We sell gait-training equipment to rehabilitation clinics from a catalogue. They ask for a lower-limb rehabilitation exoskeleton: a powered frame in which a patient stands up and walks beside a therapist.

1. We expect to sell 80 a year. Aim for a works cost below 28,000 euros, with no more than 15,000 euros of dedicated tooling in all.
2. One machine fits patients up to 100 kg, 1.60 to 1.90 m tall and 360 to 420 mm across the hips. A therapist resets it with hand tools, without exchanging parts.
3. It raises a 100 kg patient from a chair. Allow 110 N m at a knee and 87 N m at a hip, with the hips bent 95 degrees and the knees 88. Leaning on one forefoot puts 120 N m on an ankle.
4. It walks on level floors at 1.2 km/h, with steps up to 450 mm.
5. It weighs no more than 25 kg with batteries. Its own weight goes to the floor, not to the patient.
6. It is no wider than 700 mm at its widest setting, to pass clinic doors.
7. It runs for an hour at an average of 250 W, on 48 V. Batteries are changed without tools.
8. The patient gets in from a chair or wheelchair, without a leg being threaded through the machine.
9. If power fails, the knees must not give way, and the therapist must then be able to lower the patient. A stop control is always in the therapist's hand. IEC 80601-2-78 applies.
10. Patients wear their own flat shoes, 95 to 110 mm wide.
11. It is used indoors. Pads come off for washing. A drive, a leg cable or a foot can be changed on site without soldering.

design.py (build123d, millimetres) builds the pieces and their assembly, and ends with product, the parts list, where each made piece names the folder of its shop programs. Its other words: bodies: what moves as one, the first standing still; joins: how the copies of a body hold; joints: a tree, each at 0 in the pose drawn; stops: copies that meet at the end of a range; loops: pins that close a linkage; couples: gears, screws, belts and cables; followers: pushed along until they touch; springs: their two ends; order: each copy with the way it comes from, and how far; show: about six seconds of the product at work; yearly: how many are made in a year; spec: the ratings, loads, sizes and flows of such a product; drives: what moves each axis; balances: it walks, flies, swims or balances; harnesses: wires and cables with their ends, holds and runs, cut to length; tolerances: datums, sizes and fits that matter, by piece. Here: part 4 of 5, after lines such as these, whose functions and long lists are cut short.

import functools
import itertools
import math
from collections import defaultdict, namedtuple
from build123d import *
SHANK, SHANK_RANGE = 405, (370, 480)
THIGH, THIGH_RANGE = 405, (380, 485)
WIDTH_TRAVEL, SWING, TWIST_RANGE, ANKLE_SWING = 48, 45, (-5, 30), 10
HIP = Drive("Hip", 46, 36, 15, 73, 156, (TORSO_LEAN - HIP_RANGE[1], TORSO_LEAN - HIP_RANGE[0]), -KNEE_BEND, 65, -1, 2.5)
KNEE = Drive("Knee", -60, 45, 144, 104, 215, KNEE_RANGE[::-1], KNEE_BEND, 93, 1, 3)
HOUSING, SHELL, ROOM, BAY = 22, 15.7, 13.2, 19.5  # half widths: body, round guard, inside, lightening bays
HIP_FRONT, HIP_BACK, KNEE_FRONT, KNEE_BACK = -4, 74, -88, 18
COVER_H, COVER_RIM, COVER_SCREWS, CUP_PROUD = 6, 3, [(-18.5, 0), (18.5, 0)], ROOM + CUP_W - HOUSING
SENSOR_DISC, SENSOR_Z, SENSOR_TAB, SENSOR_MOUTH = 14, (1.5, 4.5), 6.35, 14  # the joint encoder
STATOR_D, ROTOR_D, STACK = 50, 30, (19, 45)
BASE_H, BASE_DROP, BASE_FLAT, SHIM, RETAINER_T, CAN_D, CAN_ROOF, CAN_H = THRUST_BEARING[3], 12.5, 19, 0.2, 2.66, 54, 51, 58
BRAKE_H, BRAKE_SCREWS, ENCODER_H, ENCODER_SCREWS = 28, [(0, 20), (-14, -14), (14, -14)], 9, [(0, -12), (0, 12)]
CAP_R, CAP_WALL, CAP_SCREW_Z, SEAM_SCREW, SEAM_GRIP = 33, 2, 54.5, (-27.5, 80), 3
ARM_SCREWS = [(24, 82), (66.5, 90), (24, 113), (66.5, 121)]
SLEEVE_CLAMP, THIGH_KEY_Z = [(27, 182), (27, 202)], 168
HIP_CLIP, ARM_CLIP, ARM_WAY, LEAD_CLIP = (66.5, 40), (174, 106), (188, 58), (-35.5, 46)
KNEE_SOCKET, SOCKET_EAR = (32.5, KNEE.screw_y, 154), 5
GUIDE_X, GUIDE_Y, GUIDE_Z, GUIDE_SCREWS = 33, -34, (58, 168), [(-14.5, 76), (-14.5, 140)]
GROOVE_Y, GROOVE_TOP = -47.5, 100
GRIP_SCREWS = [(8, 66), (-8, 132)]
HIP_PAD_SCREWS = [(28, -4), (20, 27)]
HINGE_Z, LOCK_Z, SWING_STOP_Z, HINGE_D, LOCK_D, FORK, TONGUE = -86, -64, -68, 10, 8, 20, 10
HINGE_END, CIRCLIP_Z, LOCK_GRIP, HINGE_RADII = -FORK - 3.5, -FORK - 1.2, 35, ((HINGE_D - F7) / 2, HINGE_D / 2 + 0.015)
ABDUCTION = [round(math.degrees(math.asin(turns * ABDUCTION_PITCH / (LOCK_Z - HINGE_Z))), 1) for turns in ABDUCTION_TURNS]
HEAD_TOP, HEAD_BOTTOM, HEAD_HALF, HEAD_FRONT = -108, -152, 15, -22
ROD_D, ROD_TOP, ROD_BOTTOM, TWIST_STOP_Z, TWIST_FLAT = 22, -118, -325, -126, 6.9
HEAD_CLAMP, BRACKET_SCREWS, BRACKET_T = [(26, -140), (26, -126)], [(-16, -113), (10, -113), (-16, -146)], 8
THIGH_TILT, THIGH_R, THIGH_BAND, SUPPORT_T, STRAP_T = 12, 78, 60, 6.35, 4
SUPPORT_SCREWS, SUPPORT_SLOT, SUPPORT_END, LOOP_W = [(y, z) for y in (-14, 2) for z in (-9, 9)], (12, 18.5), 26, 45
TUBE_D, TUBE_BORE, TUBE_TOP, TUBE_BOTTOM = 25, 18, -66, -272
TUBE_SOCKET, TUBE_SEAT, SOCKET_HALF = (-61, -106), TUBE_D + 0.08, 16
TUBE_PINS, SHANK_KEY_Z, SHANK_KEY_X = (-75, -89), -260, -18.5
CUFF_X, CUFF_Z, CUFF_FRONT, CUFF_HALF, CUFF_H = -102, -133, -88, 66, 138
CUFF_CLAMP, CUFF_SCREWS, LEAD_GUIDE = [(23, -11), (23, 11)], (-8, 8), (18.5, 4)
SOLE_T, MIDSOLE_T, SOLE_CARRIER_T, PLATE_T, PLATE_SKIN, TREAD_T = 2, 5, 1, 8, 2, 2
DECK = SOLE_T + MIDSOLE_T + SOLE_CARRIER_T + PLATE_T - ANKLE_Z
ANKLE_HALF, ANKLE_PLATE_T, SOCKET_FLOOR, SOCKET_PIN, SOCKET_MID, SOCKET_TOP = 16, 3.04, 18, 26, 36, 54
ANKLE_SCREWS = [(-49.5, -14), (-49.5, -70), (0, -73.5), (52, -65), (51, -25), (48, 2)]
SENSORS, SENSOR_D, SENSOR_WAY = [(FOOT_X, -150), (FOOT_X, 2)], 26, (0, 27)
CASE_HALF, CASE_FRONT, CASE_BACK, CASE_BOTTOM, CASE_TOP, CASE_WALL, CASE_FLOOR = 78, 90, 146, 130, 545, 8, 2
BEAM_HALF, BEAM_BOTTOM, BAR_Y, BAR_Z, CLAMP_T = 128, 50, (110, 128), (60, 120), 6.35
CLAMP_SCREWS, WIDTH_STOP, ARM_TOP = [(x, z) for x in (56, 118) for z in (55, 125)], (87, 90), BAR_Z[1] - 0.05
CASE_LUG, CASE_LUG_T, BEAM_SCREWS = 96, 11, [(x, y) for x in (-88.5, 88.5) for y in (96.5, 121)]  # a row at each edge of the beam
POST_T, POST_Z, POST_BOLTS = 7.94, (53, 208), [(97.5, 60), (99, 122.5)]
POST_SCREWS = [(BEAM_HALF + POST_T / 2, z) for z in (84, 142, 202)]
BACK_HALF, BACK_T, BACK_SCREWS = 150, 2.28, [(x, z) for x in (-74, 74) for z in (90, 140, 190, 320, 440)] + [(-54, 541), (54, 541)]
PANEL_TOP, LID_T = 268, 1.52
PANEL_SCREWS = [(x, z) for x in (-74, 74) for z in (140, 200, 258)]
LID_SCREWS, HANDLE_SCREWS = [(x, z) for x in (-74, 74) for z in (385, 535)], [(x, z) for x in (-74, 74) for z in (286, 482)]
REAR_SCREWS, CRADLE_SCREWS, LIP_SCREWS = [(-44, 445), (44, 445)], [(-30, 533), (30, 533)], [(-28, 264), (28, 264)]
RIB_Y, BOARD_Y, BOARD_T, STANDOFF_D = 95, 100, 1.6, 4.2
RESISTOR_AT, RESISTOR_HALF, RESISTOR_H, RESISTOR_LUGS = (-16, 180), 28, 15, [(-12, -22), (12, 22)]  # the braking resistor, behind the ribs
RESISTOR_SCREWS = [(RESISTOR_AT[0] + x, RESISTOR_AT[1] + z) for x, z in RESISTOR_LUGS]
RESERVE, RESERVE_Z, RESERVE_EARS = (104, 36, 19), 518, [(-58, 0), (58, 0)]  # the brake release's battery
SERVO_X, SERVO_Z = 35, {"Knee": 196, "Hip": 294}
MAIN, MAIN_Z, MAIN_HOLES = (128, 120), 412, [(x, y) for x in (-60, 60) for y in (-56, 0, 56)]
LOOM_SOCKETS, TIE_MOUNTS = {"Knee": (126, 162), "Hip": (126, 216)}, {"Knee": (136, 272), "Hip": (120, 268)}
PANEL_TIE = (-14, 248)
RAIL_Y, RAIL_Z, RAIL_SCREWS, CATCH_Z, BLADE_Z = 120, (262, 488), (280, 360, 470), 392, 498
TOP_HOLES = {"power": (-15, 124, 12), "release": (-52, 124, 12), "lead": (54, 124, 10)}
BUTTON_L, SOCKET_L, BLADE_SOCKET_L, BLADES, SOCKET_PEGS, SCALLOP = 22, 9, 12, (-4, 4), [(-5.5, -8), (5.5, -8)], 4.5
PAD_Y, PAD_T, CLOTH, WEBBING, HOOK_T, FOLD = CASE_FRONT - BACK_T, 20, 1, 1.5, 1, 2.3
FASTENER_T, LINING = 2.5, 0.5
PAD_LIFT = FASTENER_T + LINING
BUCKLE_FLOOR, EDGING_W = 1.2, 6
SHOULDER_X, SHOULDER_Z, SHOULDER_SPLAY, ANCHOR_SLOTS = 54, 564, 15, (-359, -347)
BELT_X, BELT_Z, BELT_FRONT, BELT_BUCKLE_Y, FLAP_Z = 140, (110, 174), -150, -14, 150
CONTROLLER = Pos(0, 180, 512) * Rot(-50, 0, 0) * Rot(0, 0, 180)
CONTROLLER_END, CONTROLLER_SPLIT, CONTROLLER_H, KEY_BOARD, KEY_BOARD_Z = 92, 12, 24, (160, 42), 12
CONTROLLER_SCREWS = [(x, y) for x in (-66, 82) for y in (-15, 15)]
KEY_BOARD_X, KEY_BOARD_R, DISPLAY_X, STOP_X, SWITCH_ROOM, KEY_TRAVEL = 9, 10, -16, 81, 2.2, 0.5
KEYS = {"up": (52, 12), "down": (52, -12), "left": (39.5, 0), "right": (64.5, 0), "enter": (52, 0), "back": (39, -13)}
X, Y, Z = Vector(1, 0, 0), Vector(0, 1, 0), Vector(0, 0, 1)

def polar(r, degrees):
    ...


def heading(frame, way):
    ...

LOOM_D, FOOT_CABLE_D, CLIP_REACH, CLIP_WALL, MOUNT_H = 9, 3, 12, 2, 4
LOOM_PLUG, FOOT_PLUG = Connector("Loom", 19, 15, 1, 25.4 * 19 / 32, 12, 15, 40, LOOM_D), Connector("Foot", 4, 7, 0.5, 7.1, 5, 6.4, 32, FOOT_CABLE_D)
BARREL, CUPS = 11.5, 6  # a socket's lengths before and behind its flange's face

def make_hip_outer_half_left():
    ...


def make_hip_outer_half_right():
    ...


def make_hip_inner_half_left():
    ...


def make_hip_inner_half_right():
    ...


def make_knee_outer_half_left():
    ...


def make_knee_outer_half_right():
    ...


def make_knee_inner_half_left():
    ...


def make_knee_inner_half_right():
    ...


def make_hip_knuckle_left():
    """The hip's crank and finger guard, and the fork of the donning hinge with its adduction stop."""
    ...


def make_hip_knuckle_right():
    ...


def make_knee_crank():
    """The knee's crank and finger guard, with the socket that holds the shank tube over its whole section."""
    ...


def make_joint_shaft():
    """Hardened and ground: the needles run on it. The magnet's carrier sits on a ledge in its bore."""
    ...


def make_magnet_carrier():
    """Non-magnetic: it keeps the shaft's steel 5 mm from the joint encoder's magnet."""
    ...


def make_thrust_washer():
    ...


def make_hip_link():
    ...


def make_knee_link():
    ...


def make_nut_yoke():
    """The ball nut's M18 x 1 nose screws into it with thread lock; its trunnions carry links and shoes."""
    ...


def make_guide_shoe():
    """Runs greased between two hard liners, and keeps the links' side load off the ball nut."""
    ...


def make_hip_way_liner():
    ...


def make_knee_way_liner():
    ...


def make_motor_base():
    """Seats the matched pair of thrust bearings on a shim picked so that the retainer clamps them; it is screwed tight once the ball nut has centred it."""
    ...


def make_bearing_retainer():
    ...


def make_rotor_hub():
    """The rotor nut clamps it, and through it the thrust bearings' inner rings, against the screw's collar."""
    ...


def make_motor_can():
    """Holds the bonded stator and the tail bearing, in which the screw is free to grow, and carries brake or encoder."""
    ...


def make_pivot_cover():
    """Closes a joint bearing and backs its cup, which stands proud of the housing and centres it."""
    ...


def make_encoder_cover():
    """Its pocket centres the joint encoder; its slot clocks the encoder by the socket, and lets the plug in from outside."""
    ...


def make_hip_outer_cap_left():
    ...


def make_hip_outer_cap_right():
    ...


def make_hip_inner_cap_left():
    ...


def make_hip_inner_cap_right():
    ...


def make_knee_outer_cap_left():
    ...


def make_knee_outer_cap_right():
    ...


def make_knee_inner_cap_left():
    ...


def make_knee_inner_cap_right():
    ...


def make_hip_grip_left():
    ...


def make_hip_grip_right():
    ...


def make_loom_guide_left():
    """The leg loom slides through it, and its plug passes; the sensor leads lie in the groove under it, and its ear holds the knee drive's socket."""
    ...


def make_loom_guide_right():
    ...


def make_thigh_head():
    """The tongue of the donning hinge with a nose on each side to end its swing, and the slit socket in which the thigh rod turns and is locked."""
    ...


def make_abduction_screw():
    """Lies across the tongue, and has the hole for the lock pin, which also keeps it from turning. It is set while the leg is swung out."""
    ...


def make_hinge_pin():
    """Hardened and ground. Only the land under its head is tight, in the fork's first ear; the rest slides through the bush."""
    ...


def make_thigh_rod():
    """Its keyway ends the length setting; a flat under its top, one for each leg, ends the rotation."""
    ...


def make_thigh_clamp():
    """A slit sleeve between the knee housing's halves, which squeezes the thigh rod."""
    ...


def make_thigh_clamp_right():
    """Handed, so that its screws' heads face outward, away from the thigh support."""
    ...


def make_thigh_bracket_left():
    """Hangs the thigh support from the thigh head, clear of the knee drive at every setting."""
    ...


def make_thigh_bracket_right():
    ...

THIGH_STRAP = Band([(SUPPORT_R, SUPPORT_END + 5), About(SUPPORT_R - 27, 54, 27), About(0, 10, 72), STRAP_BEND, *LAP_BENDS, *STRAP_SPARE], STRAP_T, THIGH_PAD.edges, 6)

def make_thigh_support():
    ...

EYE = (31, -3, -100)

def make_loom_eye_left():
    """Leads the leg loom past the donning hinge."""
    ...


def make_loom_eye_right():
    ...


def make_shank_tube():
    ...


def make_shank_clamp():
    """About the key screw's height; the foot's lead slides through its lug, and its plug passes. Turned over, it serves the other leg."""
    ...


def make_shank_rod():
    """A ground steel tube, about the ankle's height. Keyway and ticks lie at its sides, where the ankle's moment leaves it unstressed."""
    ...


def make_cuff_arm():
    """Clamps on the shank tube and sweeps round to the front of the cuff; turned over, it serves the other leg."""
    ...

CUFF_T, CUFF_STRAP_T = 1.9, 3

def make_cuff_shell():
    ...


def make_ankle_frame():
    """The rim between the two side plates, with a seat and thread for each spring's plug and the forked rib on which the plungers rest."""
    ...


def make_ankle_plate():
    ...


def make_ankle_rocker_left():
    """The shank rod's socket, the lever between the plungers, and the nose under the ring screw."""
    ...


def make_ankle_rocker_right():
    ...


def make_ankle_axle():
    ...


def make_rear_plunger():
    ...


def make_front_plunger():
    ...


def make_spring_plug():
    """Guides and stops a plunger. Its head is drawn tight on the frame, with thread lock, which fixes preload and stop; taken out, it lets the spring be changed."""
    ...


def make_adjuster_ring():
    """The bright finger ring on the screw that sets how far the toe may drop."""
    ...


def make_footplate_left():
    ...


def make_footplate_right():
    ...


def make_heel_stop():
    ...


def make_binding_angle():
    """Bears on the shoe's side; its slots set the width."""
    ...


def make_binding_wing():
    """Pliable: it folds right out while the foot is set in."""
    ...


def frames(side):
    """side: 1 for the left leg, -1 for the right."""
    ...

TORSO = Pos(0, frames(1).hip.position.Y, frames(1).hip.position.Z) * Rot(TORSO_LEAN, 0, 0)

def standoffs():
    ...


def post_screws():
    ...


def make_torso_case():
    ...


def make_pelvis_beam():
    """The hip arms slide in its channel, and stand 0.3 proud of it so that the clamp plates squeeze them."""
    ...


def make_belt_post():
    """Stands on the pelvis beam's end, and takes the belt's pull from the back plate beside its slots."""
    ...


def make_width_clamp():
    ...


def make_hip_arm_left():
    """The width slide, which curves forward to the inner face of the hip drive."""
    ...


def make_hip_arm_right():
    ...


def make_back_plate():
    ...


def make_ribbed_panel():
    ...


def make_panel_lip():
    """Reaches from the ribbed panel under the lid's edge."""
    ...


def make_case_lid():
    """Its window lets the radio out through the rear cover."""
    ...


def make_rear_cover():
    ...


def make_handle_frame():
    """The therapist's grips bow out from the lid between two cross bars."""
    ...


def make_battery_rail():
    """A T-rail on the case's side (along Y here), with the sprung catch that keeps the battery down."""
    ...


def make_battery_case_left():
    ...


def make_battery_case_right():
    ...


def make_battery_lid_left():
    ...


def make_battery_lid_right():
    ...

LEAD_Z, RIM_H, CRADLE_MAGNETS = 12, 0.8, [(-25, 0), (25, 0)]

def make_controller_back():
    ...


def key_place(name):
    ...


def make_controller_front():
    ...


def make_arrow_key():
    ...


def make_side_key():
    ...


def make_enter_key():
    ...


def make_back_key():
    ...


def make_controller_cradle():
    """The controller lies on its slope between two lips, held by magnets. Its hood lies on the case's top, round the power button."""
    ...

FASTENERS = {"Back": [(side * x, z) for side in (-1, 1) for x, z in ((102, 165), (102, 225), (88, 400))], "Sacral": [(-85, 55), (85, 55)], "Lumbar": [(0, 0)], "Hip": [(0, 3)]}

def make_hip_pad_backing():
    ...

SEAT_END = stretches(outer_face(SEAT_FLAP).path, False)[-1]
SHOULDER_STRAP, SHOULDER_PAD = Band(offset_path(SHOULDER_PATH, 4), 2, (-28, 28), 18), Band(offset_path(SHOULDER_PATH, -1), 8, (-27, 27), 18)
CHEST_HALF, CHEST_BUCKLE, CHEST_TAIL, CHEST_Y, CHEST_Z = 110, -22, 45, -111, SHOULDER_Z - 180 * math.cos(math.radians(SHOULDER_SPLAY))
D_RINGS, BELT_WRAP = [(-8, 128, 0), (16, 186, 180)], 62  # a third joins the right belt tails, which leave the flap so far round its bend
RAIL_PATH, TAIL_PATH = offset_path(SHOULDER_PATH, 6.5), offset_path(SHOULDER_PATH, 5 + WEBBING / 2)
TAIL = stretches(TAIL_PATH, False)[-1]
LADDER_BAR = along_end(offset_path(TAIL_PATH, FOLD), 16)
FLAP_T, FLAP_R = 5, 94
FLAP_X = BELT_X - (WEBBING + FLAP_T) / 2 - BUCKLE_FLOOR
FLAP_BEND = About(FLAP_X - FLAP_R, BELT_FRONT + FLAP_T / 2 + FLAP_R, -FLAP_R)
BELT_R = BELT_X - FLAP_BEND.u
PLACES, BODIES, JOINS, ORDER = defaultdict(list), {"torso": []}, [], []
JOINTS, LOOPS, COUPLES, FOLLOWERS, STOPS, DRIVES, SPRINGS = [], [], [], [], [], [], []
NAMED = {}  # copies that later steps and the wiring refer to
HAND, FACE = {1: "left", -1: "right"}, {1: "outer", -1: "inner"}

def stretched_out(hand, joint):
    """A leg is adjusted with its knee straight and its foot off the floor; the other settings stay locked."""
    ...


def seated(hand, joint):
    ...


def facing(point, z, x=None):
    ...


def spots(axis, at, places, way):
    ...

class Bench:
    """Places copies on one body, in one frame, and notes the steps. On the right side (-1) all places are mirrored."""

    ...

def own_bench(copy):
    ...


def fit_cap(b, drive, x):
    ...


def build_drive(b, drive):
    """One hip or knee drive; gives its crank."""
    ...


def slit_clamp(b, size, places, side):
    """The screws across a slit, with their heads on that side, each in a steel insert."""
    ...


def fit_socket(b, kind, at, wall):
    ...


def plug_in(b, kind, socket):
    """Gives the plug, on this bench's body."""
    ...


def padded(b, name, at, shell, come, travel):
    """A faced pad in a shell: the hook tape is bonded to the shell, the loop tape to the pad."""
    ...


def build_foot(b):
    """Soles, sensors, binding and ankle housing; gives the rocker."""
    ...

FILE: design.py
def build_leg(side):
    hand, f = HAND[side], frames(side)
    torso = Bench(TORSO, "torso", side)

    # Hip drive on its width slide
    hip = Bench(f.hip, f"{hand} hip drive", side, [])
    knuckle = build_drive(hip, HIP)
    arm = NAMED[hand, "arm"] = hip.to(frame=TORSO).put("Hip arm {}", Pos(), -X, 30)
    hip.screws("Cap screw M5x50", spots(X, HOUSING - 5, ARM_SCREWS, X))
    fit_cap(hip, HIP, -HIP.leads)
    hip.put("Hip grip {}", Pos(), Y, 30)
    hip.screws("Cap screw M4x12", spots(Y, HIP_BACK + 5, GRIP_SCREWS, Y), 60)
    NAMED[hand, "hip clip"] = hip.put("Loom clip", facing((-HOUSING, *HIP_CLIP), -X, -Y), -X, 20)
    hip.screws("Button screw M4x8", spots(X, -HOUSING - 2, [HIP_CLIP], -X))
    torso.step([torso.copy("Steel insert M5", at) for at in spots(Y, BAR_Y[1] - 0.8, CLAMP_SCREWS, Y)], Y, 20)
    torso.group("hip drive", hip, X, 130)
    clamp = torso.put("Width clamp", facing((WIDTH_STOP[0], BAR_Y[1], 0), Y, -X), Y, 30)
    torso.screws("Cap screw M5x16", spots(Y, BAR_Y[1] + CLAMP_T, CLAMP_SCREWS, Y), lock="spring washer")
    NAMED[hand, "arm clip"] = torso.to(hip.body).put("Loom clip", facing((*ARM_CLIP, ARM_TOP), Z, -Y), Z, 20)
    torso.to(hip.body).screws("Button screw M4x8", spots(Z, ARM_TOP + 2, [ARM_CLIP], Z))
    torso.screws("Button screw M6x12", spots(Y, BAR_Y[1] + CLAMP_T, [WIDTH_STOP], Y))
    torso.joint("hip width", "slide", hip.body, (WIDTH_STOP[0], sum(BAR_Y) / 2, WIDTH_STOP[1]), X, (0, WIDTH_TRAVEL), holds_by=[clamp, arm])

    # Donning hinge, thigh rotation and thigh rod
    fork = Bench(f.knuckle, f"{hand} hip crank", side)
    h = fork.aside(f"{hand} thigh head")
    head = h.put("Thigh head")
    h.put("Hinge bush", facing((0, 0, HINGE_Z), Y), Y, 40, press=head)
    setter = h.put("Abduction screw", facing((0, 0, LOCK_Z), X, Y), -X, 25)
    rod = h.to(f"{hand} thigh rod").put("Thigh rod", Pos(), -Z, 45, even=Y)
    h.screws("Button screw M6x14", spots(Y, HEAD_FRONT, [(0, TWIST_STOP_Z)], -Y))
    slit_clamp(h, "M6x20", HEAD_CLAMP, side)
    h.put("Thigh bracket {}", Pos(), -X, 30)
    h.screws("Cap screw M5x16", spots(X, -HEAD_HALF - BRACKET_T, BRACKET_SCREWS, -X))
    loop = h.to(frame=f.loop)
    support = NAMED[hand, "support"] = loop.put("Thigh support", Pos(), -X, 20, even=Z)
    loop.screws("Button screw M5x16", spots(X, THIGH_R - SUPPORT_T, SUPPORT_SCREWS, -X))
    padded(loop, "Thigh", Pos(), support, Y - X, 30)
    h.put("Loom eye {}", Pos(), X, 20)
    h.screws("Button screw M5x12", spots(X, HEAD_HALF + 4, BRACKET_SCREWS[1:2], X))
    fork.group("thigh head", h, -Z, 60)
    fork.put("Hinge pin", facing((0, 0, HINGE_Z), -Y), -Y, 50, press=knuckle)
    fork.put("E-clip", facing((0, -CIRCLIP_Z - 1, HINGE_Z), Y, -X), X, 20, even=Y)
    pin = fork.to(f"{hand} lock pin").put("Lock pin", facing((0, 0, LOCK_Z), Y), Y, 50)
    lock = fork.joint("lock pin", "slide", f"{hand} lock pin", (0, 0, LOCK_Z), Y, (0, 46), comes_out=True, loose=True)  # loose only while its button is pressed
    swing = fork.joint("donning swing", "hinge", h.body, (0, 0, HINGE_Z), -Y * side, (ABDUCTION[0], SWING), after={lock: 46, **seated(hand, "donning swing")}, holds_by=[pin, setter])
    STOPS.extend({"joint": swing, "at": at, "between": [head, knuckle]} for at in (ABDUCTION[0], SWING))
    h.joint("thigh rotation", "hinge", f"{hand} thigh rod", (0, 0, TWIST_STOP_Z), Z * side, TWIST_RANGE, holds_by=[head, rod], after=stretched_out(hand, "thigh rotation"))

    # Knee drive
    knee = Bench(f.thigh, f"{hand} thigh", side, [])
    crank = NAMED[hand, "knee crank"] = build_drive(knee, KNEE)
    fit_cap(knee, KNEE, -KNEE.leads)
    slit_clamp(knee, "M6x20", SLEEVE_CLAMP, 1)
    g = knee.aside()
    g.put("Loom guide {}")
    NAMED[hand, "knee socket"] = fit_socket(g, LOOM_PLUG, facing(KNEE_SOCKET, -Z, Y), SOCKET_EAR)
    knee.group("loom guide", g, X, 20)
    knee.screws("Button screw M3x8", spots(X, HOUSING + 3, GUIDE_SCREWS, X))
    NAMED[hand, "lead clip"] = knee.put("Lead clip", facing((HOUSING, *LEAD_CLIP), X, Z), X, 20)
    knee.screws("Button screw M4x8", spots(X, HOUSING + 2, [LEAD_CLIP], X))
    thigh = Bench(f.thigh, knee.body, side)
    thigh.group("knee drive", knee, -Z, 240)
    thigh.screws("Key screw M6", spots(X, HOUSING, [(0, THIGH_KEY_Z)], X), 30)
    thigh.to(f"{hand} thigh rod").joint("thigh length", "slide", knee.body, (0, 0, THIGH_KEY_Z + 20), -Z, [v - THIGH for v in THIGH_RANGE], holds_by=[NAMED[f"{hand} knee", "clamp"], rod],
                                        after=stretched_out(hand, "thigh length"))

    # Shank and cuff
    shank = Bench(f.shank, f"{hand} knee crank", side)
    tube = NAMED[hand, "tube"] = shank.put("Shank tube", Pos(), -Z, 50, glue=crank)
    for z in TUBE_PINS:
        shank.put("Knee spring pin", facing((-SOCKET_HALF, 0, z), X), X, 45, press=crank)
    c, cuff = shank.aside(), Pos(CUFF_X, 0, CUFF_Z)
    NAMED[hand, "cuff arm"] = c.put("Cuff arm", Pos(0, 0, CUFF_Z), even=Z, clamp=tube)
    shell = c.put("Cuff shell", cuff, Z, 100)
    c.screws("Button screw M5x10", [cuff * facing((x, CUFF_FRONT + CUFF_T, 0), Y) for x in CUFF_SCREWS])
    padded(c, "Cuff", cuff, shell, Y, 90)
    for z in (-36, 36):
        tape = c.put("Cuff strap fastener", cuff * Pos(0, 0, z), Z * z, 80, glue=shell)
        strap = c.put("Cuff strap", cuff * Pos(0, 0, z), Z * z, 80, sew=tape)
        hooks = c.put("Cuff hook tape", cuff * Pos(0, 0, z), Z * z, 80, sew=strap)
        tab = c.put("Cuff strap tab", cuff * Pos(0, 0, z), Z * z, 80, sew=hooks)
        c.put("Cuff tab edging", cuff * Pos(0, 0, z), Z * z, 80, sew=tab)
    shank.group("cuff", c, -Z, 220)
    slit_clamp(shank, "M5x16", [(y, CUFF_Z + z) for y, z in CUFF_CLAMP], 1)
    shank.put("Shank clamp", Pos(0, 0, SHANK_KEY_Z), -Z, 35, even=Z, clamp=tube)

    # Lower shank and foot
    foot = Bench(f.ankle, f"{hand} foot", side, [])
    rocker, NAMED[hand, "open side"] = build_foot(foot)
    lower = foot.to(f"{hand} lower shank", f.rod)
    slide = lower.put("Shank rod", Pos(), Z, 50, even=Y, glue=rocker)
    lower.put("Ankle spring pin", facing((0, -14, SOCKET_PIN), Y), Y, 40, press=rocker)
    shank.group("foot", foot, -Z, 140)
    shank.screws("Key screw M5", spots(X, SHANK_KEY_X, [(0, SHANK_KEY_Z)], -X), 30)
    slit_clamp(shank, "M5x16", [(CUFF_CLAMP[0][0], SHANK_KEY_Z)], 1)
    shank.joint("shank length", "slide", lower.body, (0, 0, SHANK_KEY_Z), -Z, [v - SHANK for v in SHANK_RANGE], holds_by=[tube, slide], after=stretched_out(hand, "shank length"))
    NAMED[hand, "foot plug"] = plug_in(shank.to(foot.body), FOOT_PLUG, NAMED[hand, "foot socket"])
    NAMED[hand, "knee plug"] = plug_in(thigh, LOOM_PLUG, NAMED[hand, "knee socket"])
    for tag in (f"{hand} hip", f"{hand} knee"):
        NAMED[tag, "plug"] = plug_in(torso, LOOM_PLUG, NAMED[tag, "socket"])


def on_back(x, y, z):
    """For a flat piece drawn in (x, z) that faces backward."""
    return facing((x, y, z), Y, -X)


def on_front(x, y, z):
    return facing((x, y, z), -Y, X)

def build_torso():
    b = Bench(TORSO, "torso")
    case = b.put("Torso case")
    posts = [b.copy("Stand-off", at) for at in spots(Y, CASE_FRONT, standoffs(), Y)]
    b.step(posts, -Y, 15)
    JOINS.extend([post, case, "press"] for post in posts)
    b.put("Pelvis beam", Pos(), -Z, 20)
    b.screws("Cap screw M6x20", spots(Z, CASE_BOTTOM + CASE_LUG_T, BEAM_SCREWS, Z))
    for side in HAND:
        b.put("Belt post", facing((side * POST_SCREWS[0][0] - POST_T / 2, 0, 0), X, Y), X * side, 20)
        b.screws("Cap screw M5x16", spots(X, side * (BEAM_HALF + POST_T), POST_BOLTS, X * side))
    NAMED["back plate"] = b.put("Back plate", on_front(0, CASE_FRONT, 0), -Y, 20)
    b.screws("Button screw M4x10", spots(Y, PAD_Y, BACK_SCREWS + post_screws(), -Y))
    for side in HAND:
        for name, z in SERVO_Z.items():
            b.put("Thermal pad", on_back(side * SERVO_X, CASE_FRONT + CASE_FLOOR, z), Y, glue=case)
            NAMED[f"{HAND[side]} {name.lower()}", "board"] = b.put("Servo board", on_back(side * SERVO_X, BOARD_Y, z), Y)
    b.put("Main board", on_back(0, BOARD_Y, MAIN_Z), Y)
    b.put("Reserve battery", on_back(0, BOARD_Y, RESERVE_Z), Y)
    b.screws("Button screw M3x6", spots(Y, BOARD_Y + BOARD_T, standoffs(), Y), 60)
    for name in ("power", "release"):
        b.put("Power button" if name == "power" else "Brake release button", Pos(*TOP_HOLES[name][:2], CASE_TOP), Z, 35)
    NAMED["lead socket"] = b.put("Lead socket", Pos(*TOP_HOLES["lead"][:2], CASE_TOP), Z, 20)
    for side in HAND:
        s = Bench(TORSO, "torso", side)
        for name, spot in LOOM_SOCKETS.items():
            NAMED[f"{HAND[side]} {name.lower()}", "socket"] = fit_socket(s, LOOM_PLUG, facing((CASE_HALF - CASE_WALL, *spot), X, Y), CASE_WALL)
            NAMED[f"{HAND[side]} {name.lower()}", "mount"] = s.put("Tie mount", facing((CASE_HALF - CASE_WALL, *TIE_MOUNTS[name]), -X, Z), -X, 8, glue=case)
        NAMED[HAND[side], "socket"] = s.put("Battery socket", facing((CASE_HALF, RAIL_Y, BLADE_Z), X, Y), X, 25)
        s.put("Battery socket nut", facing((CASE_HALF - CASE_WALL, RAIL_Y, BLADE_Z), -X, Y), -X, 15)
        NAMED[HAND[side], "rail"] = s.put("Battery rail", facing((CASE_HALF, RAIL_Y, 0), X, Y), X, 20)
        s.screws("Button screw M4x10", spots(X, CASE_HALF + 3, [(RAIL_Y, z) for z in RAIL_SCREWS], X))


def build_controller(b, cradle):
    c = b.aside(frame=TORSO * CONTROLLER)
    deck = KEY_BOARD_Z + BOARD_T
    front = c.put("Controller front")
    for spot in CONTROLLER_SCREWS:
        c.put("Threaded insert", facing((*spot, deck), -Z), -Z, 20, press=front)
    for name in KEYS:
        kind = {"up": "Grey arrow", "down": "Grey arrow", "left": "Orange arrow", "right": "Orange arrow"}.get(name, name.capitalize())
        c.to(f"{name} key").put(f"{kind} key", Pos(0, 0, deck) * key_place(name), -Z, 25)
        # The switch under a key ends its stroke and lifts it again
        JOINTS.append({"name": f"{name} key", "type": "slide", "on": "torso", "moves": f"{name} key", "at": c.point(*KEYS[name], CONTROLLER_H - 2), "axis": c.way(-Z), "range": [0, KEY_TRAVEL], "holds_by": "hand"})
    k = c.aside()
    board_copy = k.put("Key board", Pos(KEY_BOARD_X, 0, KEY_BOARD_Z))
    k.put("Display", Pos(DISPLAY_X, 0, deck), Z, 15, solder=board_copy)
    k.put("Stop button", Pos(STOP_X, 0, deck), Z, 15, solder=board_copy)
    c.group("key board", k, -Z, 25)
    socket = c.put("Lead socket", facing((-CONTROLLER_END, 0, LEAD_Z), -X), -X, 20)
    c.put("Socket nut", facing((2.5 - CONTROLLER_END, 0, LEAD_Z), X, Y), X, 8)
    back = c.put("Controller back", Pos(), -Z, 25)
    c.screws("Cap screw M3x12", spots(Z, 6, CONTROLLER_SCREWS, -Z))
    for spot in CRADLE_MAGNETS:
        held = b.to(frame=c.frame).put("Cradle magnet", Pos(*spot, -3), Z, 15, glue=cradle)
        c.put("Cradle magnet", Pos(*spot, 0), -Z, 15, glue=back, magnet=held)
    b.group("controller", c, heading(CONTROLLER, Z), 30)
    lead = b.put("Coiled lead", Pos(), "threaded")
    JOINS.extend([lead, end, "press"] for end in (socket, NAMED["lead socket"]))


def close_up():
    """What goes on after the wiring: covers, caps and controller."""
    b, lid = Bench(TORSO, "torso"), CASE_BACK + LID_T
    for side, hand in HAND.items():
        f = frames(side)
        for drive, bench in ((HIP, Bench(f.hip, f"{hand} hip drive", side)), (KNEE, Bench(f.thigh, f"{hand} thigh", side))):
            fit_cap(bench, drive, drive.leads)
        bench.put("Seam screw", Pos(0, KNEE.screw_y, KNEE.top) * facing((-SEAM_GRIP, *SEAM_SCREW), -X), -X, 30)
        bench.put("Thigh front tape", on_front(0, KNEE_FRONT, 0), -Y, 10, glue=NAMED[f"{hand} knee", "outer"])
        foot = Bench(f.ankle, f"{hand} foot", side)
        foot.put("Ankle plate", NAMED[hand, "open side"], X, 20)
        foot.screws("Button screw M4x12", spots(X, ANKLE_HALF + ANKLE_PLATE_T, ANKLE_SCREWS, X))
    p = b.aside()
    sink = p.put("Ribbed panel", on_back(0, CASE_BACK, 0))
    p.put("Panel lip", on_front(0, CASE_BACK, 0), -Y, 10)
    p.screws("Button screw M3x6", spots(Y, CASE_BACK + 3, LIP_SCREWS, Y))
    p.put("Braking resistor", on_front(RESISTOR_AT[0], CASE_BACK, RESISTOR_AT[1]), -Y, 20)
    p.screws("Button screw M3x6", spots(Y, CASE_BACK - 3, RESISTOR_SCREWS, -Y))
    NAMED["panel mount"] = p.put("Tie mount", facing((PANEL_TIE[0], CASE_BACK, PANEL_TIE[1]), -Y, Z), -Y, 8, glue=sink)
    b.group("ribbed panel", p, Y, 20)
    b.screws("Button screw M4x12", spots(Y, CASE_BACK + 3, PANEL_SCREWS, Y))
    p = b.aside()
    sheet = p.put("Case lid", on_back(0, CASE_BACK, 0))
    for at in spots(Y, CASE_BACK, REAR_SCREWS + CRADLE_SCREWS, -Y):
        p.put("Clinch nut M3", at, -Y, 10, press=sheet)
    b.group("case lid", p, Y, 20)
    b.screws("Button screw M4x10", spots(Y, lid, LID_SCREWS, Y))
    b.put("Rear cover", on_back(0, lid, 0), Y, 20)
    b.put("Handle frame", on_back(0, lid, 0), Y, 40)
    b.screws("Cap screw M4x16", spots(Y, lid + 7, HANDLE_SCREWS, Y), 45)
    cradle = b.put("Controller cradle", Pos(), Z, 60)
    b.screws("Button screw M3x10", spots(Y, lid + 5, REAR_SCREWS + CRADLE_SCREWS, Y), 40)
    build_controller(b, cradle)


def cushioned(b, name, at, base, fixed="glue"):
    """The hook tapes are fixed to the base, the loop tapes sewn to the pad."""
    way, c = heading(at, Z), b.aside()
    cover = c.put(f"{name} pad cover", at * Pos(0, 0, PAD_LIFT))
    c.put(f"{name} pad foam", at * Pos(0, 0, PAD_LIFT), -way, 30, glue=cover)
    lining = c.put(f"{name} pad lining", at * Pos(0, 0, FASTENER_T), -way, 30, sew=cover)
    for spot in FASTENERS[name]:
        JOINS.append([c.put("Pad fastener", at * Pos(*spot), -way, 30, sew=lining), base, fixed])
    b.group(f"{name} pad", c, way, 30)
    return cover


def dress():
    """Pads, straps, belt and batteries."""
    b, plate = Bench(TORSO, "torso"), NAMED["back plate"]
    back = cushioned(b, "Back", on_front(0, PAD_Y, 0), plate)
    for name, cover in (("Back", back), ("Sacral", cushioned(b, "Sacral", on_front(0, PAD_Y, 0), plate))):
        for trim in ("panel", "band"):
            b.put(f"{name} pad {trim}", on_front(0, PAD_Y - PAD_T, 0), -Y, 20, sew=cover)
    at, up = facing((0, 0, 0), X, Y), (SEAT_END.end - SEAT_END.start).normalized().cross(Z)
    tape = b.put("Seat flap fastener", on_back(0, CASE_FRONT, 15), Y, 30, glue=plate)
    seat_flap = b.put("Seat flap", at, -Z, 70, sew=tape)
    b.put("Seat flap edging", at * facing(SEAT_END.start - up * LINING / 2, up, -Z), -Y, 20, sew=seat_flap)
    rails, flaps = [], []
    for side in (-1, 1):
        hand, f, s = HAND[side], frames(side), Bench(TORSO, "torso", side)
        cushioned(s, "Lumbar", on_front(78, PAD_Y - PAD_T, 188), back, "sew")
        hip, at = Bench(f.hip, f"{hand} hip drive", side), facing((-HOUSING - COVER_H, 0, 0), -X, Y)
        hip.step([hip.copy("Hip pad spacer", spot) for spot in spots(X, -HOUSING, HIP_PAD_SCREWS, -X)], -X, 20)
        backing = hip.put("Hip pad backing", at, -X, 20)
        hip.screws("Button screw M3x16", spots(X, -HOUSING - COVER_H - 2, HIP_PAD_SCREWS, -X), lock="nylon patch")
        cushioned(hip, "Hip", at * Pos(0, 0, 2), backing)
        thigh, support = Bench(f.loop, f"{hand} thigh head", side), NAMED[hand, "support"]
        thigh.put("Thigh hook tape", Pos(), -Y, 20, even=Z, glue=support)
        anchor = thigh.put("Thigh strap loop", Pos(), "threaded", even=Z)
        wrap = thigh.put("Thigh strap", Pos(), "wound", even=Z, sew=anchor)
        thigh.put("Thigh strap tab", Pos(), Z, 70, even=Z, sew=wrap)
        for name, way in itertools.product(("Thigh strap edging", "Thigh strap end edging"), (Z, -Z)):
            thigh.put(name, Pos(way * (THIGH_STRAP.edges[1] - EDGING_W / 2)), way, 8, even=Z, sew=wrap)
        splay = Pos(SHOULDER_X, 0, SHOULDER_Z) * Rot(0, -SHOULDER_SPLAY, 0) * facing((0, 0, 0), X, Y)
        h, under = s.aside(), (TAIL.end - TAIL.start).normalized().cross(Z)
        strap = h.put("Shoulder strap", splay, even=Z)
        h.put("Shoulder pad", splay, heading(splay, Z), 60, even=Z, glue=strap)
        for way in (Z, -Z):
            h.put("Shoulder strap edging", splay * Pos(way * (SHOULDER_STRAP.edges[1] - EDGING_W / 2)), heading(splay, way), 20, even=Z, sew=strap)
        h.put("Shoulder strap sleeve", splay, heading(splay, Y), 40, even=Z, sew=strap)
        rails.append(h.put("Shoulder strap rail", splay, -Y, 120, even=Z, sew=strap))
        buckles = {"Upper": h.put("Cam buckle 25", splay * facing((21, TAIL_PATH[0][1] - WEBBING / 2, 0), Y, Z), Z, 20, sew=strap),
                   "Lower": h.put("Release buckle", splay * facing(Vector(LADDER_BAR) - under * (FOLD + WEBBING / 2), under, Z), -Z, 20, sew=strap)}
        s.group("shoulder strap", h, -Y, 120)
        for name, buckle in buckles.items():
            JOINS.append([buckle, s.put(f"{name} shoulder webbing", splay, "threaded", even=Z), "clamp"])
        flap = s.aside()
        flaps.append(flap.put(f"{FACE[side].capitalize()} abdominal flap", Pos(0, 0, FLAP_Z), even=Z))
        flap.put(f"{FACE[side].capitalize()} flap edging", Pos(0, 0, FLAP_Z), X - Y, 20, even=Z, sew=flaps[-1])
        if side > 0:
            flap.put("Abdominal hook tape", on_front(0, BELT_FRONT + FLAP_T + HOOK_T, FLAP_Z), Y, 20, sew=flaps[-1])
        buckles = [flap.put("Cam buckle 50", facing((FLAP_X + FLAP_T / 2, BELT_BUCKLE_Y, z), X, Z), X, 20, sew=flaps[-1]) for z in BELT_Z]
        s.group("abdominal flap", flap, -Y, 200)
        for z, buckle in zip(BELT_Z, buckles):
            JOINS.append([buckle, s.put("Belt webbing", Pos(0, 0, z), "threaded", even=Z), "clamp"])
        p = s.aside()
        shell = p.put("Battery case {}")
        p.put("Battery cell stack", Pos(CASE_HALF, RAIL_Y, 0), Z, 280, even=Y, glue=shell)
        p.put("Battery lid {}", Pos(), Z, 20, glue=shell)
        s.group("battery", p, Z, 290)
        JOINS.append([shell, NAMED[hand, "rail"], "snap"])
    chest = [b.put(f"{name} chest strap", on_front(0, CHEST_Y, CHEST_Z), -Y, 20, sew=rail) for name, rail in zip(("Short", "Long"), rails)]
    buckle = b.put("Buckle", facing((CHEST_BUCKLE, CHEST_Y - WEBBING, CHEST_Z), -Y, Z), -Y, 20)  # drawn shut, in one piece
    JOINS.extend([buckle, strap, "sew"] for strap in chest)
    b.put("Chest strap tail", on_front(CHEST_TAIL, CHEST_Y - WEBBING, CHEST_Z), -Y, 20, sew=chest[1])
    for side, strap in zip((-1, 1), chest):
        b.put("Chest slider", on_front(side * (CHEST_HALF - 10), CHEST_Y - WEBBING, CHEST_Z), -Y, 20, sew=strap)
    flank = Pos(-FLAP_BEND.u, FLAP_BEND.v, sum(BELT_Z) / 2) * Rot(0, 0, BELT_WRAP - 90) * on_front(8, -BELT_R - WEBBING / 2, 0)
    for at, cloth in [(on_front(x, BELT_FRONT, z) * Rot(0, 0, turn), flaps[1]) for x, z, turn in D_RINGS] + [(flank, "Belt webbing-1")]:
        b.put("Pull tab", at, -Y, 20, sew=cloth)
        b.put("D-ring", at * Pos(0, 0, 2), -Y, 20, sew=cloth)


build_torso()
for leg in HAND:
    build_leg(leg)
WIRED_AFTER = ORDER[-1]["put"][0]
close_up()
dress()


# ======== Wiring ========
# 48 V: two packs of 5 Ah, each through a 15 A fuse, the power switch and an ideal diode on the main board.
# Drive 48 V: charged through 47 ohm, switched by the stop circuit (stop button, latched watchdog, enable), and fused at 10 A for each servo board; bus cables.
#   Above 57 V a chopper burns up to 480 W in the braking resistor, behind a slow 3 A fuse; its thermal switch lies in the stop loop; resistor wires.
# 12 V, 1.5 A: main board, behind the stop circuit and a 2 A fuse, for the knee brakes (0.6 A each).
# Release 12 V, 2 A: from the 18 V reserve battery through a 2 A fuse, the release button and a converter of its own, for the knee brakes; bus cables.
# 5 V: main board for the sounder.
# 3.3 V: main board for the controller, IMU, radio and hand controller (coiled lead); each servo board for its own sensors.
# Hip motor (6 A, and 16 A for five seconds), motor encoder and joint encoder: hip servo board, hip loom.
# Knee motor (6 A, and 18 A for five seconds), brake, motor encoder, joint encoder and the foot board with its two force sensors: knee servo board, leg loom.
BUS_PINS = ("+48V", "+48V", "+12V_SAFE", None, "CANH", "GND", "GND", "RELEASE", "ID", "CANL")
PHASES = ("MOTOR_U", "MOTOR_V", "MOTOR_W")
FOOT_PINS, SENSOR_PINS = ("+3V3", "GND", "TOE", "HEEL"), ("+3V3", "TOE_IN", "+3V3", "HEEL_IN")
SIGNALS = {"brake": ("BRAKE", "GND"), "encoder": ("+3V3", "GND", "ENC_A", "ENC_B", "ENC_PWM"), "angle": ("+3V3", "GND", "ANGLE"), "foot": FOOT_PINS}
SIGNAL_PINS, MOTOR_PINS = (*sum(SIGNALS.values(), ()), "GND"), (*PHASES, "GND")  # the last pin of each takes the screens' drain wire
LEAD_PINS = ("STOP_A", "+3V3", "SCL", "STOP_B", "GND", "SDA")  # the stop loop's cores lie opposite each other
RESISTOR_PINS, THERMAL_PINS = ("DUMP", "DUMP_FEED"), ("STOP_FEED", "STOP_A")
SERVO_PLUGS, FOOT_PLUGS = {"J1": (25, 14), "J2": (1, -38.5), "J3": (0, 41.25)}, {"J1": (2.6, 0), "J2": (9.6, 0)}
MAIN_PLUGS = {"J1": (-50, 46), "J2": (43, 46), "J3": (-42, -48), "J4": (-14, -48), "J5": (14, -48), "J6": (42, -48), "J7": (17, 47), "J8": (29, 47), "J9": (-27, 45), "J10": (-10, -31), "J11": (-27, -38.5), "BT1": (57, 43)}
DIN_47100 = ("white", "brown", "green", "yellow", "grey", "pink", "blue", "red")
HARNESSES = []


def harness(name, ends, holds, runs, wires, after=WIRED_AFTER, **more):
    HARNESSES.append({"name": name, "after": after, "ends": ends, "holds": holds, "runs": runs, "wires": wires, **more})


def wire(net, start, end, size="AWG28 flex", amps=0.03):
    return [net, start, end, f"{size} {'black' if net == 'GND' else 'brown' if net.startswith(('+', 'BAT')) else 'grey'}", amps]


def plug(board_copy, ref, **more):
    return {"board": board_copy, "ref": ref, "keyed": "labels", **more}


def soldered(b, copy, at, out, row, pitch=1):
    return {"on": copy, "by": "solder", "at": b.point(*at), "out": b.way(out), "row": b.way(row), "pitch": pitch}


def plugged(b, copy, housing, at, out, row):
    return {"on": copy, "by": housing, "at": b.point(*at), "out": b.way(out), "row": b.way(row)}


def hold(b, at, along, **how):
    return {**how, "at": b.point(*at), "along": b.way(along)}


def clipped(copy, d):
    return hold(own_bench(copy), (0, CLIP_REACH, d / 2 + CLIP_WALL), X, by=copy)


def tied(mount, d):
    return hold(own_bench(mount), (0, 0, MOUNT_H + d / 2), X, tie=mount)


def route(b, *stations):
    """Ends, holds and free lengths stay as they are; points are in this bench's frame."""
    return [b.point(*s) if isinstance(s, tuple) else s for s in stations]


def covered(cover, via):
    return {"via": via, "cover": cover}


def wire_torso():
    """Inside the case and the hand controller."""
    b, main = Bench(TORSO, "torso"), "Main board-1"
    buses = {"left knee": (115, (54, 138, 340), "tie", 105, (54, 138, 240), (20, 138, 222)), "left hip": (85, (12, 138, 336)),
             "right hip": (100, (-38, 138, 338)), "right knee": (115, (-42, 139, 340), (-44, 139, 305), "tie", 75, (-62, 138, 232))}
    for i, (tag, stations) in enumerate(buses.items(), 1):
        outlet = {"+48V": f"+48V_{i}>+48V", "ID": f"ID{i}>ID"}
        wires = [wire(outlet.get(net, net), f"main.{pin}", f"servo.{pin}", *(("AWG20 silicone", 3) if net in ("+48V", "GND") else ("AWG24 silicone", 0.6))) for pin, net in enumerate(BUS_PINS, 1) if net]
        holds = {"tie": tied(NAMED[tag, "mount"], 6)} if "tie" in stations else {}
        harness(f"{tag} bus", {"main": plug(main, f"J{i + 2}"), "servo": plug(NAMED[tag, "board"], "J1")}, holds, [covered("twisted", route(b, "main", *stations, "servo"))], wires)
    for side, ref, net in ((1, "J1", "BAT_L"), (-1, "J2", "BAT_R")):
        s, hand = Bench(TORSO, "torso", side), HAND[side]
        ends = {"main": plug(main, ref), "socket": soldered(s, NAMED[hand, "socket"], (CASE_HALF - BLADE_SOCKET_L, RAIL_Y, BLADE_Z), -X, Y, 6) | {"by": "lead"}}
        harness(f"{hand} battery wires", ends, {}, [route(s, "socket", 70, (46, 135, 485), "main")], [wire(n, f"main.{pin}", f"socket.{pin}", "AWG16 silicone", 6) for pin, n in enumerate(("GND", net), 1)])
    for name, copy, ref, nets, depth, length in (("power", "Power button-1", "J7", ("POWER", "GND"), BUTTON_L, 80), ("release", "Brake release button-1", "J8", ("PRESSED", "STORE"), BUTTON_L, 80),
                                                ("lead", "Lead socket-1", "J9", LEAD_PINS, SOCKET_L, 100)):
        ends = {"main": plug(main, ref), "panel": soldered(b, copy, (*TOP_HOLES[name][:2], CASE_TOP - depth), -Z, X, 8 / len(nets))}
        harness(f"{name} wires", ends, {}, [covered("twisted", ["panel", length, "main"])], [wire(net, f"main.{pin}", f"panel.{pin}", "AWG26 PTFE", 0.1) for pin, net in enumerate(nets, 1)])
    ends = {"main": plug(main, "BT1"), "reserve": soldered(b, "Reserve battery-1", (-RESERVE[0] / 2 + 14, BOARD_Y + 10, RESERVE_Z - RESERVE[1] / 2), -Z, X, 2) | {"by": "lead"}}
    wires = [wire(net, f"main.{pin}", f"reserve.{pin}", "AWG22 silicone", 1.2) for pin, net in enumerate(("RESERVE", "GND"), 1)]
    harness("reserve wires", ends, {}, [route(b, "reserve", 66, (-56, 116, 478), "main")], wires)
    x, z = RESISTOR_AT
    ends = {"resistor": soldered(b, "Braking resistor-1", (x, CASE_BACK - RESISTOR_H / 2, z + RESISTOR_HALF), Z, X, 2.6) | {"by": "lead"}, "load": plug(main, "J10"), "switch": plug(main, "J11")}
    holds = {"tie": tied(NAMED["panel mount"], 5) | {"after": NAMED["panel mount"]}, "fork": hold(b, (0, 139, 360), Z)}
    wires = [wire(net, f"load.{pin}", f"resistor.{pin}", "AWG18 silicone", 2.7) for pin, net in enumerate(RESISTOR_PINS, 1)]
    wires += [wire(net, f"switch.{pin}", f"resistor.{pin + 2}", "AWG26 PTFE") for pin, net in enumerate(THERMAL_PINS, 1)]
    runs = [covered("sleeve", route(b, "resistor", 42, "tie", 116, (-4, 139, 320), "fork")), route(b, "fork", 42, (4, 137, 376), "load"), route(b, "fork", 70, (4, 142, 380), (22, 136, 384), "switch")]
    harness("resistor wires", ends, holds, runs, wires, "@left ribbed panel")
    ends = {"keys": plug("Key board-1", "J1"), "socket": soldered(b.to(frame=TORSO * CONTROLLER), "Lead socket-2", (SOCKET_L - CONTROLLER_END, 0, LEAD_Z), X, Y, 1.25)}
    harness("controller wires", ends, {}, [["socket", 10, "keys"]], [wire(net, f"keys.{pin}", f"socket.{pin}") for pin, net in enumerate(LEAD_PINS, 1)], "Socket nut-1")


def signal_pins(drive):
    """The servo board's pin, the unit with its pin, and the net. In a loom's plugs they follow the motor's pins."""
    pins = [(n, *rest) for n, rest in enumerate([(unit, *pin) for unit, nets in SIGNALS.items() for pin in enumerate(nets, 1)], 1)]
    return [p for p in pins if drive is KNEE or p[1] in ("encoder", "angle")]


def phase_wires(start, end):
    return [[net, f"{start}.{pin}", f"{end}.{pin}", "0.75 mm2 flex black", 6] for pin, net in enumerate(PHASES, 1)]


def signal_wire(unit, net, start, end):
    return wire(net, start, end, *(("AWG26 flex", 0.6) if unit == "brake" else ()))


def cups(socket, kind):
    """A socket's solder cups: the first four in the middle, the others round them."""
    b, outer = own_bench(socket), kind.ways - 4
    places = [polar(kind.nose / 6, 90 * i) for i in range(4)] + [polar(kind.nose / 2 - 1.4, 360 * i / outer) for i in range(outer)]
    return {"on": socket, "by": "solder", "at": b.point(0, 0, -CUPS), "out": b.way(-Z), "pins": {str(n): b.point(*p, -CUPS) for n, p in enumerate(places, 1)}}


def drawn_plug(copy, socket, kind):
    b = own_bench(copy)
    rating = {"amps": 20, "mm2": 1.5} if kind is LOOM_PLUG else {}
    return {"on": socket, "drawn": copy, "by": f"push-pull {kind.ways}", "at": b.point(0, 0, kind.length), "out": b.way(Z), "keyed": "keyways", **rating}


def loom_cables(drive, start, end):
    """Each phase has a screen of its own; the sensors' lines run in screened cables, each twisted with a supply core. The screens are earthed at the case's end only."""
    way, first = {"from": start, "to": end}, len(MOTOR_PINS)
    cables = [{"kind": "1x0.75 screened robot cable", "d": 2.9, **way, "cores": [[net, str(pin), str(pin), "black", 6]]} for pin, net in enumerate(PHASES, 1)]
    for units, d in ((("encoder", "angle"), 3.6), (("foot",), 3)):
        cores = [[net, str(first + n), str(first + n), colour, 0.03] for (n, _, _, net), colour in zip([p for p in signal_pins(drive) if p[1] in units], DIN_47100)]
        cables += [{"kind": f"{len(cores) // 2}x2x0.08 screened robot cable", "d": d, **way, "cores": cores}] * bool(cores)
    return cables


def wire_outlet(drive, hand):
    """From a servo board to its socket in the case's wall."""
    tag, first = f"{hand} {drive.name.lower()}", len(MOTOR_PINS)
    ends = {"socket": cups(NAMED[tag, "socket"], LOOM_PLUG), "power": plug(NAMED[tag, "board"], "J2"), "signals": plug(NAMED[tag, "board"], "J3")}
    holds = {"tie": tied(NAMED[tag, "mount"], 2.6)} if drive is HIP else {}
    runs = [["socket", 62, "power"], ["socket", 62, "tie", 80, "signals"]] if drive is HIP else [["socket", 40, "power"], ["socket", 104, "signals"]]
    wires = phase_wires("power", "socket") + [wire("GND", f"power.{first}", f"socket.{first}", "AWG22 flex"), wire("GND", f"signals.{len(SIGNAL_PINS)}", f"socket.{LOOM_PLUG.ways}")]
    harness(f"{tag} outlet", ends, holds, runs, wires + [signal_wire(unit, net, f"signals.{n}", f"socket.{first + n}") for n, unit, _, net in signal_pins(drive)])


def drive_wiring(drive, b, start):
    """The ends at a drive's motor and encoders, the hold on its can, and the wires to them."""
    tag, face = f"{HAND[b.side]} {drive.name.lower()}", drive.leads
    motor, out = b.to(frame=b.frame * Pos(0, drive.screw_y, drive.top)), Vector(polar(1, 90 - 65 * face))
    ends = {"stator": soldered(motor, NAMED[tag, "stator"], (face * 21.3, 0, STACK[0] - 4), -Z, Y, 2.4) | {"by": "lead"},
            "encoder": plugged(motor, NAMED[tag, "encoder"], "JST GH 5", out * 16 + Z * (CAN_H + BRAKE_H * (drive is KNEE) + 3), out, out.cross(Z)),
            "angle": plugged(b, NAMED[tag, "joint encoder"], "JST SH 3", (face * (HOUSING + sum(SENSOR_Z) / 2), 0, SENSOR_MOUTH), Z, Y)}
    if drive is KNEE:
        ends["brake"] = plugged(motor, NAMED[tag, "brake"], "JST GH 2", (20.5, -2, CAN_H + BRAKE_H), Z, Y)
    holds = {"can": hold(motor, out * (CAN_D / 2 + 1.4) + Z * 36, Z, by="tape", on=NAMED[tag, "can"])}
    return ends, holds, phase_wires(start, "stator") + [signal_wire(unit, net, f"{start}.{len(MOTOR_PINS) + n}", f"{unit}.{pin}") for n, unit, pin, net in signal_pins(drive)]


def wire_leg(side):
    hand, f = HAND[side], frames(side)
    torso, hip, fork, thigh, shank, foot = (Bench(frame, None, side) for frame in (TORSO, f.hip, f.knuckle, f.thigh, f.shank, f.ankle))

    for drive in (HIP, KNEE):
        wire_outlet(drive, hand)

    # The hip loom is the hip drive's own tail, and gets its plug when the drive is built; its bow takes up the width setting
    ends, holds, wires = drive_wiring(HIP, hip, "strip")
    ends |= {"case": drawn_plug(NAMED[f"{hand} hip", "plug"], NAMED[f"{hand} hip", "socket"], LOOM_PLUG) | {"fitted_in_place": True},
             "strip": hold(torso, (ARM_CLIP[0] + CLIP_REACH, ARM_CLIP[1] - 10, ARM_TOP + LOOM_D / 2 + CLIP_WALL), -Y, by="strip", body=f"{hand} hip drive")}
    holds |= {"clip": clipped(NAMED[hand, "arm clip"], LOOM_D), "housing": hold(hip, (-HOUSING - 1.3, 1, 40), Z, by="tape", on=NAMED[f"{hand} hip", "inner"])}
    runs = [covered("braid", route(torso, "case", 200, (142, 138, 212), (174, 170, 175), (186, 140, 132), "clip", 10, "strip")), ["strip", 47, "stator"],
            covered("sleeve", route(hip, "strip", 65, (-26, 59, HIP.top), "can")), ["can", 35, "encoder"],
            covered("sleeve", route(torso, "strip", 158, *[(*ARM_WAY, z) for z in (ARM_TOP, BAR_Z[0])]) + route(hip, (-24, 14, 59), "housing", 26, "angle"))]
    harness(f"{hand} hip loom", ends, holds, runs, wires, cables=loom_cables(HIP, "case", "strip"))

    # The leg loom has a plug at each end. It slides through eye and guide; its loop in front of the knee takes up the hip's turn and the thigh's length
    ends = {"case": drawn_plug(NAMED[f"{hand} knee", "plug"], NAMED[f"{hand} knee", "socket"], LOOM_PLUG), "knee": drawn_plug(NAMED[hand, "knee plug"], NAMED[hand, "knee socket"], LOOM_PLUG)}
    trunk = (route(torso, "case", 235, (140, 135, 154), (166, 160, 112), (180, 148, 50), (184, 105, 33), "hip clip") + route(hip, 940, (-29, 5, 52), (-22, -35, 46), (6, -62, 12), (28, -62, -36)) + route(fork, EYE)
             + route(thigh, *[(GUIDE_X, GUIDE_Y, z) for z in GUIDE_Z[::-1]], (34, -40, 0), (34, -80, -48), (34, -138, -20), (33, -130, 42), (33, -74, 80), "knee"))
    wires = [signal_wire(unit, net, *[f"{end}.{len(MOTOR_PINS) + n}" for end in ends]) for n, unit, _, net in signal_pins(KNEE) if unit == "brake"]
    harness(f"{hand} leg loom", ends, {"hip clip": clipped(NAMED[hand, "hip clip"], LOOM_D)}, [covered("braid", trunk)], wires, cables=loom_cables(KNEE, "case", "knee"))

    # The knee drive's own wires. The foot's thin lead winds loosely round the shank rod, which takes up the length setting
    ends, holds, wires = drive_wiring(KNEE, thigh, "socket")
    ends |= {"socket": cups(NAMED[hand, "knee socket"], LOOM_PLUG), "foot": drawn_plug(NAMED[hand, "foot plug"], NAMED[hand, "foot socket"], FOOT_PLUG)}
    holds |= {"lead clip": clipped(NAMED[hand, "lead clip"], FOOT_CABLE_D), "housing": hold(thigh, (HOUSING + 1.8, GROOVE_Y, 190), Z, by="tape", on=NAMED[f"{hand} knee", "outer"]),
              "upper tie": hold(shank, (SOCKET_HALF + FOOT_CABLE_D / 2, 0, -82), Z, tie=NAMED[hand, "knee crank"]), "lower tie": hold(shank, ((TUBE_D + FOOT_CABLE_D) / 2, 0, -220), Z, tie=NAMED[hand, "tube"])}
    spiral = [(*LEAD_GUIDE, SHANK_KEY_Z + z) for z in (12, -14)] + [(*polar(21, 90 * i), SHANK_KEY_Z - 20 - 13 * i) for i in range(1, 5)] + [(*polar(28, 60), 56 - SHANK)]
    sensors = route(thigh, "housing", 147, (25, GROOVE_Y, 90), "lead clip", 166, (30, -45, 0), (30, -10, -40), "upper tie") + route(shank, 141, (19.5, 0, -130), "lower tie", 268, *spiral, "foot")
    runs = [["socket", 75, "stator"], route(thigh, "socket", 100, (26, -48, 215), "can"), ["can", 66, "encoder"], ["can", 75, "brake"], route(thigh, "socket", 75, (25, -60, 201), (24, -53, 207), "housing"),
            covered("sleeve", sensors), covered("sleeve", route(thigh, "lead clip", 64, (24, -36, 33), (24, -6, 33), (25, 0, 26), "angle"))]
    harness(f"{hand} knee wires", ends, holds, runs, wires)
    ends = {"socket": cups(NAMED[hand, "foot socket"], FOOT_PLUG), "board": plug(NAMED[hand, "foot board"], "J1")}
    harness(f"{hand} foot inlet", ends, {}, [["socket", 20, "board"]], [wire(net, f"socket.{pin}", f"board.{pin}") for pin, net in enumerate(FOOT_PINS, 1)])

    # The force sensors' leads lie in the midsole's channel
    level = DECK - PLATE_T - 1
    ends = {name: soldered(foot, copy, (x + SENSOR_D / 2, y, level - 2), X, Y, 2) for name, copy, (x, y) in zip(("toe", "heel"), NAMED[hand, "sensors"], SENSORS)}
    ends["board"] = plug(NAMED[hand, "foot board"], "J2", fitted_in_place=True)
    holds = {name: hold(foot, (*at, level), along, by="tape", on=NAMED[hand, "footplate"]) for name, at, along in (("sole", (-46, 17), (-1, -1, 0)), ("arch", (-63, -100), -Y))}
    runs = [route(foot, "board", 142, (10, 39, -19), (14.2, 33, -45), (4, 28, -63), (*SENSOR_WAY, -70), (*SENSOR_WAY, -85), (-8, 27, level - 2.5), (-34, 27, level), "sole"),
            route(foot, "sole", 122, (-63, -8, level), "arch", 68, (-63, -144, level - 1), "toe"), route(foot, "sole", 44, (-64, 2, level - 1), "heel")]
    wires = [wire(net, f"board.{n}", end) for n, (net, end) in enumerate(zip(SENSOR_PINS, ("toe.1", "toe.2", "heel.1", "heel.2")), 1)]
    harness(f"{hand} foot sensors", ends, holds, [{**covered("sleeve", via), "dressed": True} for via in runs], wires, NAMED[hand, "sensors"][1])


wire_torso()
for leg in HAND:
    wire_leg(leg)


def copies(name, piece):
    return [at * piece for at in PLACES[name]]


if __name__ == "__main__":
    assembly = Compound(children=[
        *copies("Hip outer half left", make_hip_outer_half_left()),  # Hip outer half left
        *copies("Hip outer half right", make_hip_outer_half_right()),  # Hip outer half right
        *copies("Hip inner half left", make_hip_inner_half_left()),  # Hip inner half left
        *copies("Hip inner half right", make_hip_inner_half_right()),  # Hip inner half right
        *copies("Knee outer half left", make_knee_outer_half_left()),  # Knee outer half left
        *copies("Knee outer half right", make_knee_outer_half_right()),  # Knee outer half right
        *copies("Knee inner half left", make_knee_inner_half_left()),  # Knee inner half left
        *copies("Knee inner half right", make_knee_inner_half_right()),  # Knee inner half right
        *copies("Hip arm left", make_hip_arm_left()),  # Hip arm left
        *copies("Hip arm right", make_hip_arm_right()),  # Hip arm right
        *copies("Hip knuckle left", make_hip_knuckle_left()),  # Hip knuckle left
        *copies("Hip knuckle right", make_hip_knuckle_right()),  # Hip knuckle right
        *copies("Thigh bracket left", make_thigh_bracket_left()),  # Thigh bracket left
        *copies("Thigh bracket right", make_thigh_bracket_right()),  # Thigh bracket right
        *copies("Ankle rocker left", make_ankle_rocker_left()),  # Ankle rocker left
        *copies("Ankle rocker right", make_ankle_rocker_right()),  # Ankle rocker right
        *copies("Knee crank", make_knee_crank()),  # Knee crank
        *copies("Motor base", make_motor_base()),  # Motor base
        *copies("Thigh head", make_thigh_head()),  # Thigh head
        *copies("Thigh support", make_thigh_support()),  # Thigh support
        *copies("Thigh rod", make_thigh_rod()),  # Thigh rod
        *copies("Thigh clamp", make_thigh_clamp()),  # Thigh clamp
        *copies("Thigh clamp right", make_thigh_clamp_right()),  # Thigh clamp right
        *copies("Shank tube", make_shank_tube()),  # Shank tube
        *copies("Shank clamp", make_shank_clamp()),  # Shank clamp
        *copies("Shank rod", make_shank_rod()),  # Shank rod
        *copies("Cuff arm", make_cuff_arm()),  # Cuff arm
        *copies("Ankle frame", make_ankle_frame()),  # Ankle frame
        *copies("Ankle plate", make_ankle_plate()),  # Ankle plate
        *copies("Footplate left", make_footplate_left()),  # Footplate left
        *copies("Footplate right", make_footplate_right()),  # Footplate right
        *copies("Width clamp", make_width_clamp()),  # Width clamp
        *copies("Motor can", make_motor_can()),  # Motor can
        *copies("Pivot cover", make_pivot_cover()),  # Pivot cover
        *copies("Encoder cover", make_encoder_cover()),  # Encoder cover
        *copies("Torso case", make_torso_case()),  # Torso case
        *copies("Pelvis beam", make_pelvis_beam()),  # Pelvis beam
        *copies("Back plate", make_back_plate()),  # Back plate
        *copies("Belt post", make_belt_post()),  # Belt post
        *copies("Ribbed panel", make_ribbed_panel()),  # Ribbed panel
        *copies("Panel lip", make_panel_lip()),  # Panel lip
        *copies("Case lid", make_case_lid()),  # Case lid
        *copies("Cuff shell", make_cuff_shell()),  # Cuff shell
        *copies("Heel stop", make_heel_stop()),  # Heel stop
        *copies("Binding angle", make_binding_angle()),  # Binding angle
        *copies("Adjuster ring", make_adjuster_ring()),  # Adjuster ring
        *copies("Rotor hub", make_rotor_hub()),  # Rotor hub
        *copies("Hip link", make_hip_link()),  # Hip link

        *copies("Knee link", make_knee_link()),  # Knee link
        *copies("Nut yoke", make_nut_yoke()),  # Nut yoke
        *copies("Bearing retainer", make_bearing_retainer()),  # Bearing retainer
        *copies("Joint shaft", make_joint_shaft()),  # Joint shaft
        *copies("Magnet carrier", make_magnet_carrier()),  # Magnet carrier
        *copies("Hinge pin", make_hinge_pin()),  # Hinge pin
        *copies("Abduction screw", make_abduction_screw()),  # Abduction screw
        *copies("Ankle axle", make_ankle_axle()),  # Ankle axle
        *copies("Guide shoe", make_guide_shoe()),  # Guide shoe
        *copies("Hip way liner", make_hip_way_liner()),  # Hip way liner
        *copies("Knee way liner", make_knee_way_liner()),  # Knee way liner
        *copies("Thrust washer", make_thrust_washer()),  # Thrust washer
        *copies("Rear plunger", make_rear_plunger()),  # Rear plunger
        *copies("Front plunger", make_front_plunger()),  # Front plunger
        *copies("Spring plug", make_spring_plug()),  # Spring plug
        *copies("Hip outer cap left", make_hip_outer_cap_left()),  # Hip outer cap left
        *copies("Hip outer cap right", make_hip_outer_cap_right()),  # Hip outer cap right
        *copies("Hip inner cap left", make_hip_inner_cap_left()),  # Hip inner cap left
        *copies("Hip inner cap right", make_hip_inner_cap_right()),  # Hip inner cap right
        *copies("Knee outer cap left", make_knee_outer_cap_left()),  # Knee outer cap left
        *copies("Knee outer cap right", make_knee_outer_cap_right()),  # Knee outer cap right
        *copies("Knee inner cap left", make_knee_inner_cap_left()),  # Knee inner cap left
        *copies("Knee inner cap right", make_knee_inner_cap_right()),  # Knee inner cap right
        *copies("Hip grip left", make_hip_grip_left()),  # Hip grip left
        *copies("Hip grip right", make_hip_grip_right()),  # Hip grip right
        *copies("Loom guide left", make_loom_guide_left()),  # Loom guide left
        *copies("Loom guide right", make_loom_guide_right()),  # Loom guide right
        *copies("Loom eye left", make_loom_eye_left()),  # Loom eye left
        *copies("Loom eye right", make_loom_eye_right()),  # Loom eye right
        *copies("Battery case left", make_battery_case_left()),  # Battery case left
        *copies("Battery case right", make_battery_case_right()),  # Battery case right
        *copies("Battery lid left", make_battery_lid_left()),  # Battery lid left
        *copies("Battery lid right", make_battery_lid_right()),  # Battery lid right
        *copies("Rear cover", make_rear_cover()),  # Rear cover
        *copies("Handle frame", make_handle_frame()),  # Handle frame
        *copies("Battery rail", make_battery_rail()),  # Battery rail
        *copies("Controller cradle", make_controller_cradle()),  # Controller cradle
        *copies("Controller front", make_controller_front()),  # Controller front
        *copies("Controller back", make_controller_back()),  # Controller back
        *copies("Grey arrow key", make_arrow_key()),  # Grey arrow key
        *copies("Orange arrow key", make_side_key()),  # Orange arrow key
        *copies("Enter key", make_enter_key()),  # Enter key
        *copies("Back key", make_back_key()),  # Back key
        *copies("Binding wing", make_binding_wing()),  # Binding wing
        *copies("Hip pad backing", make_hip_pad_backing()),  # Hip pad backing
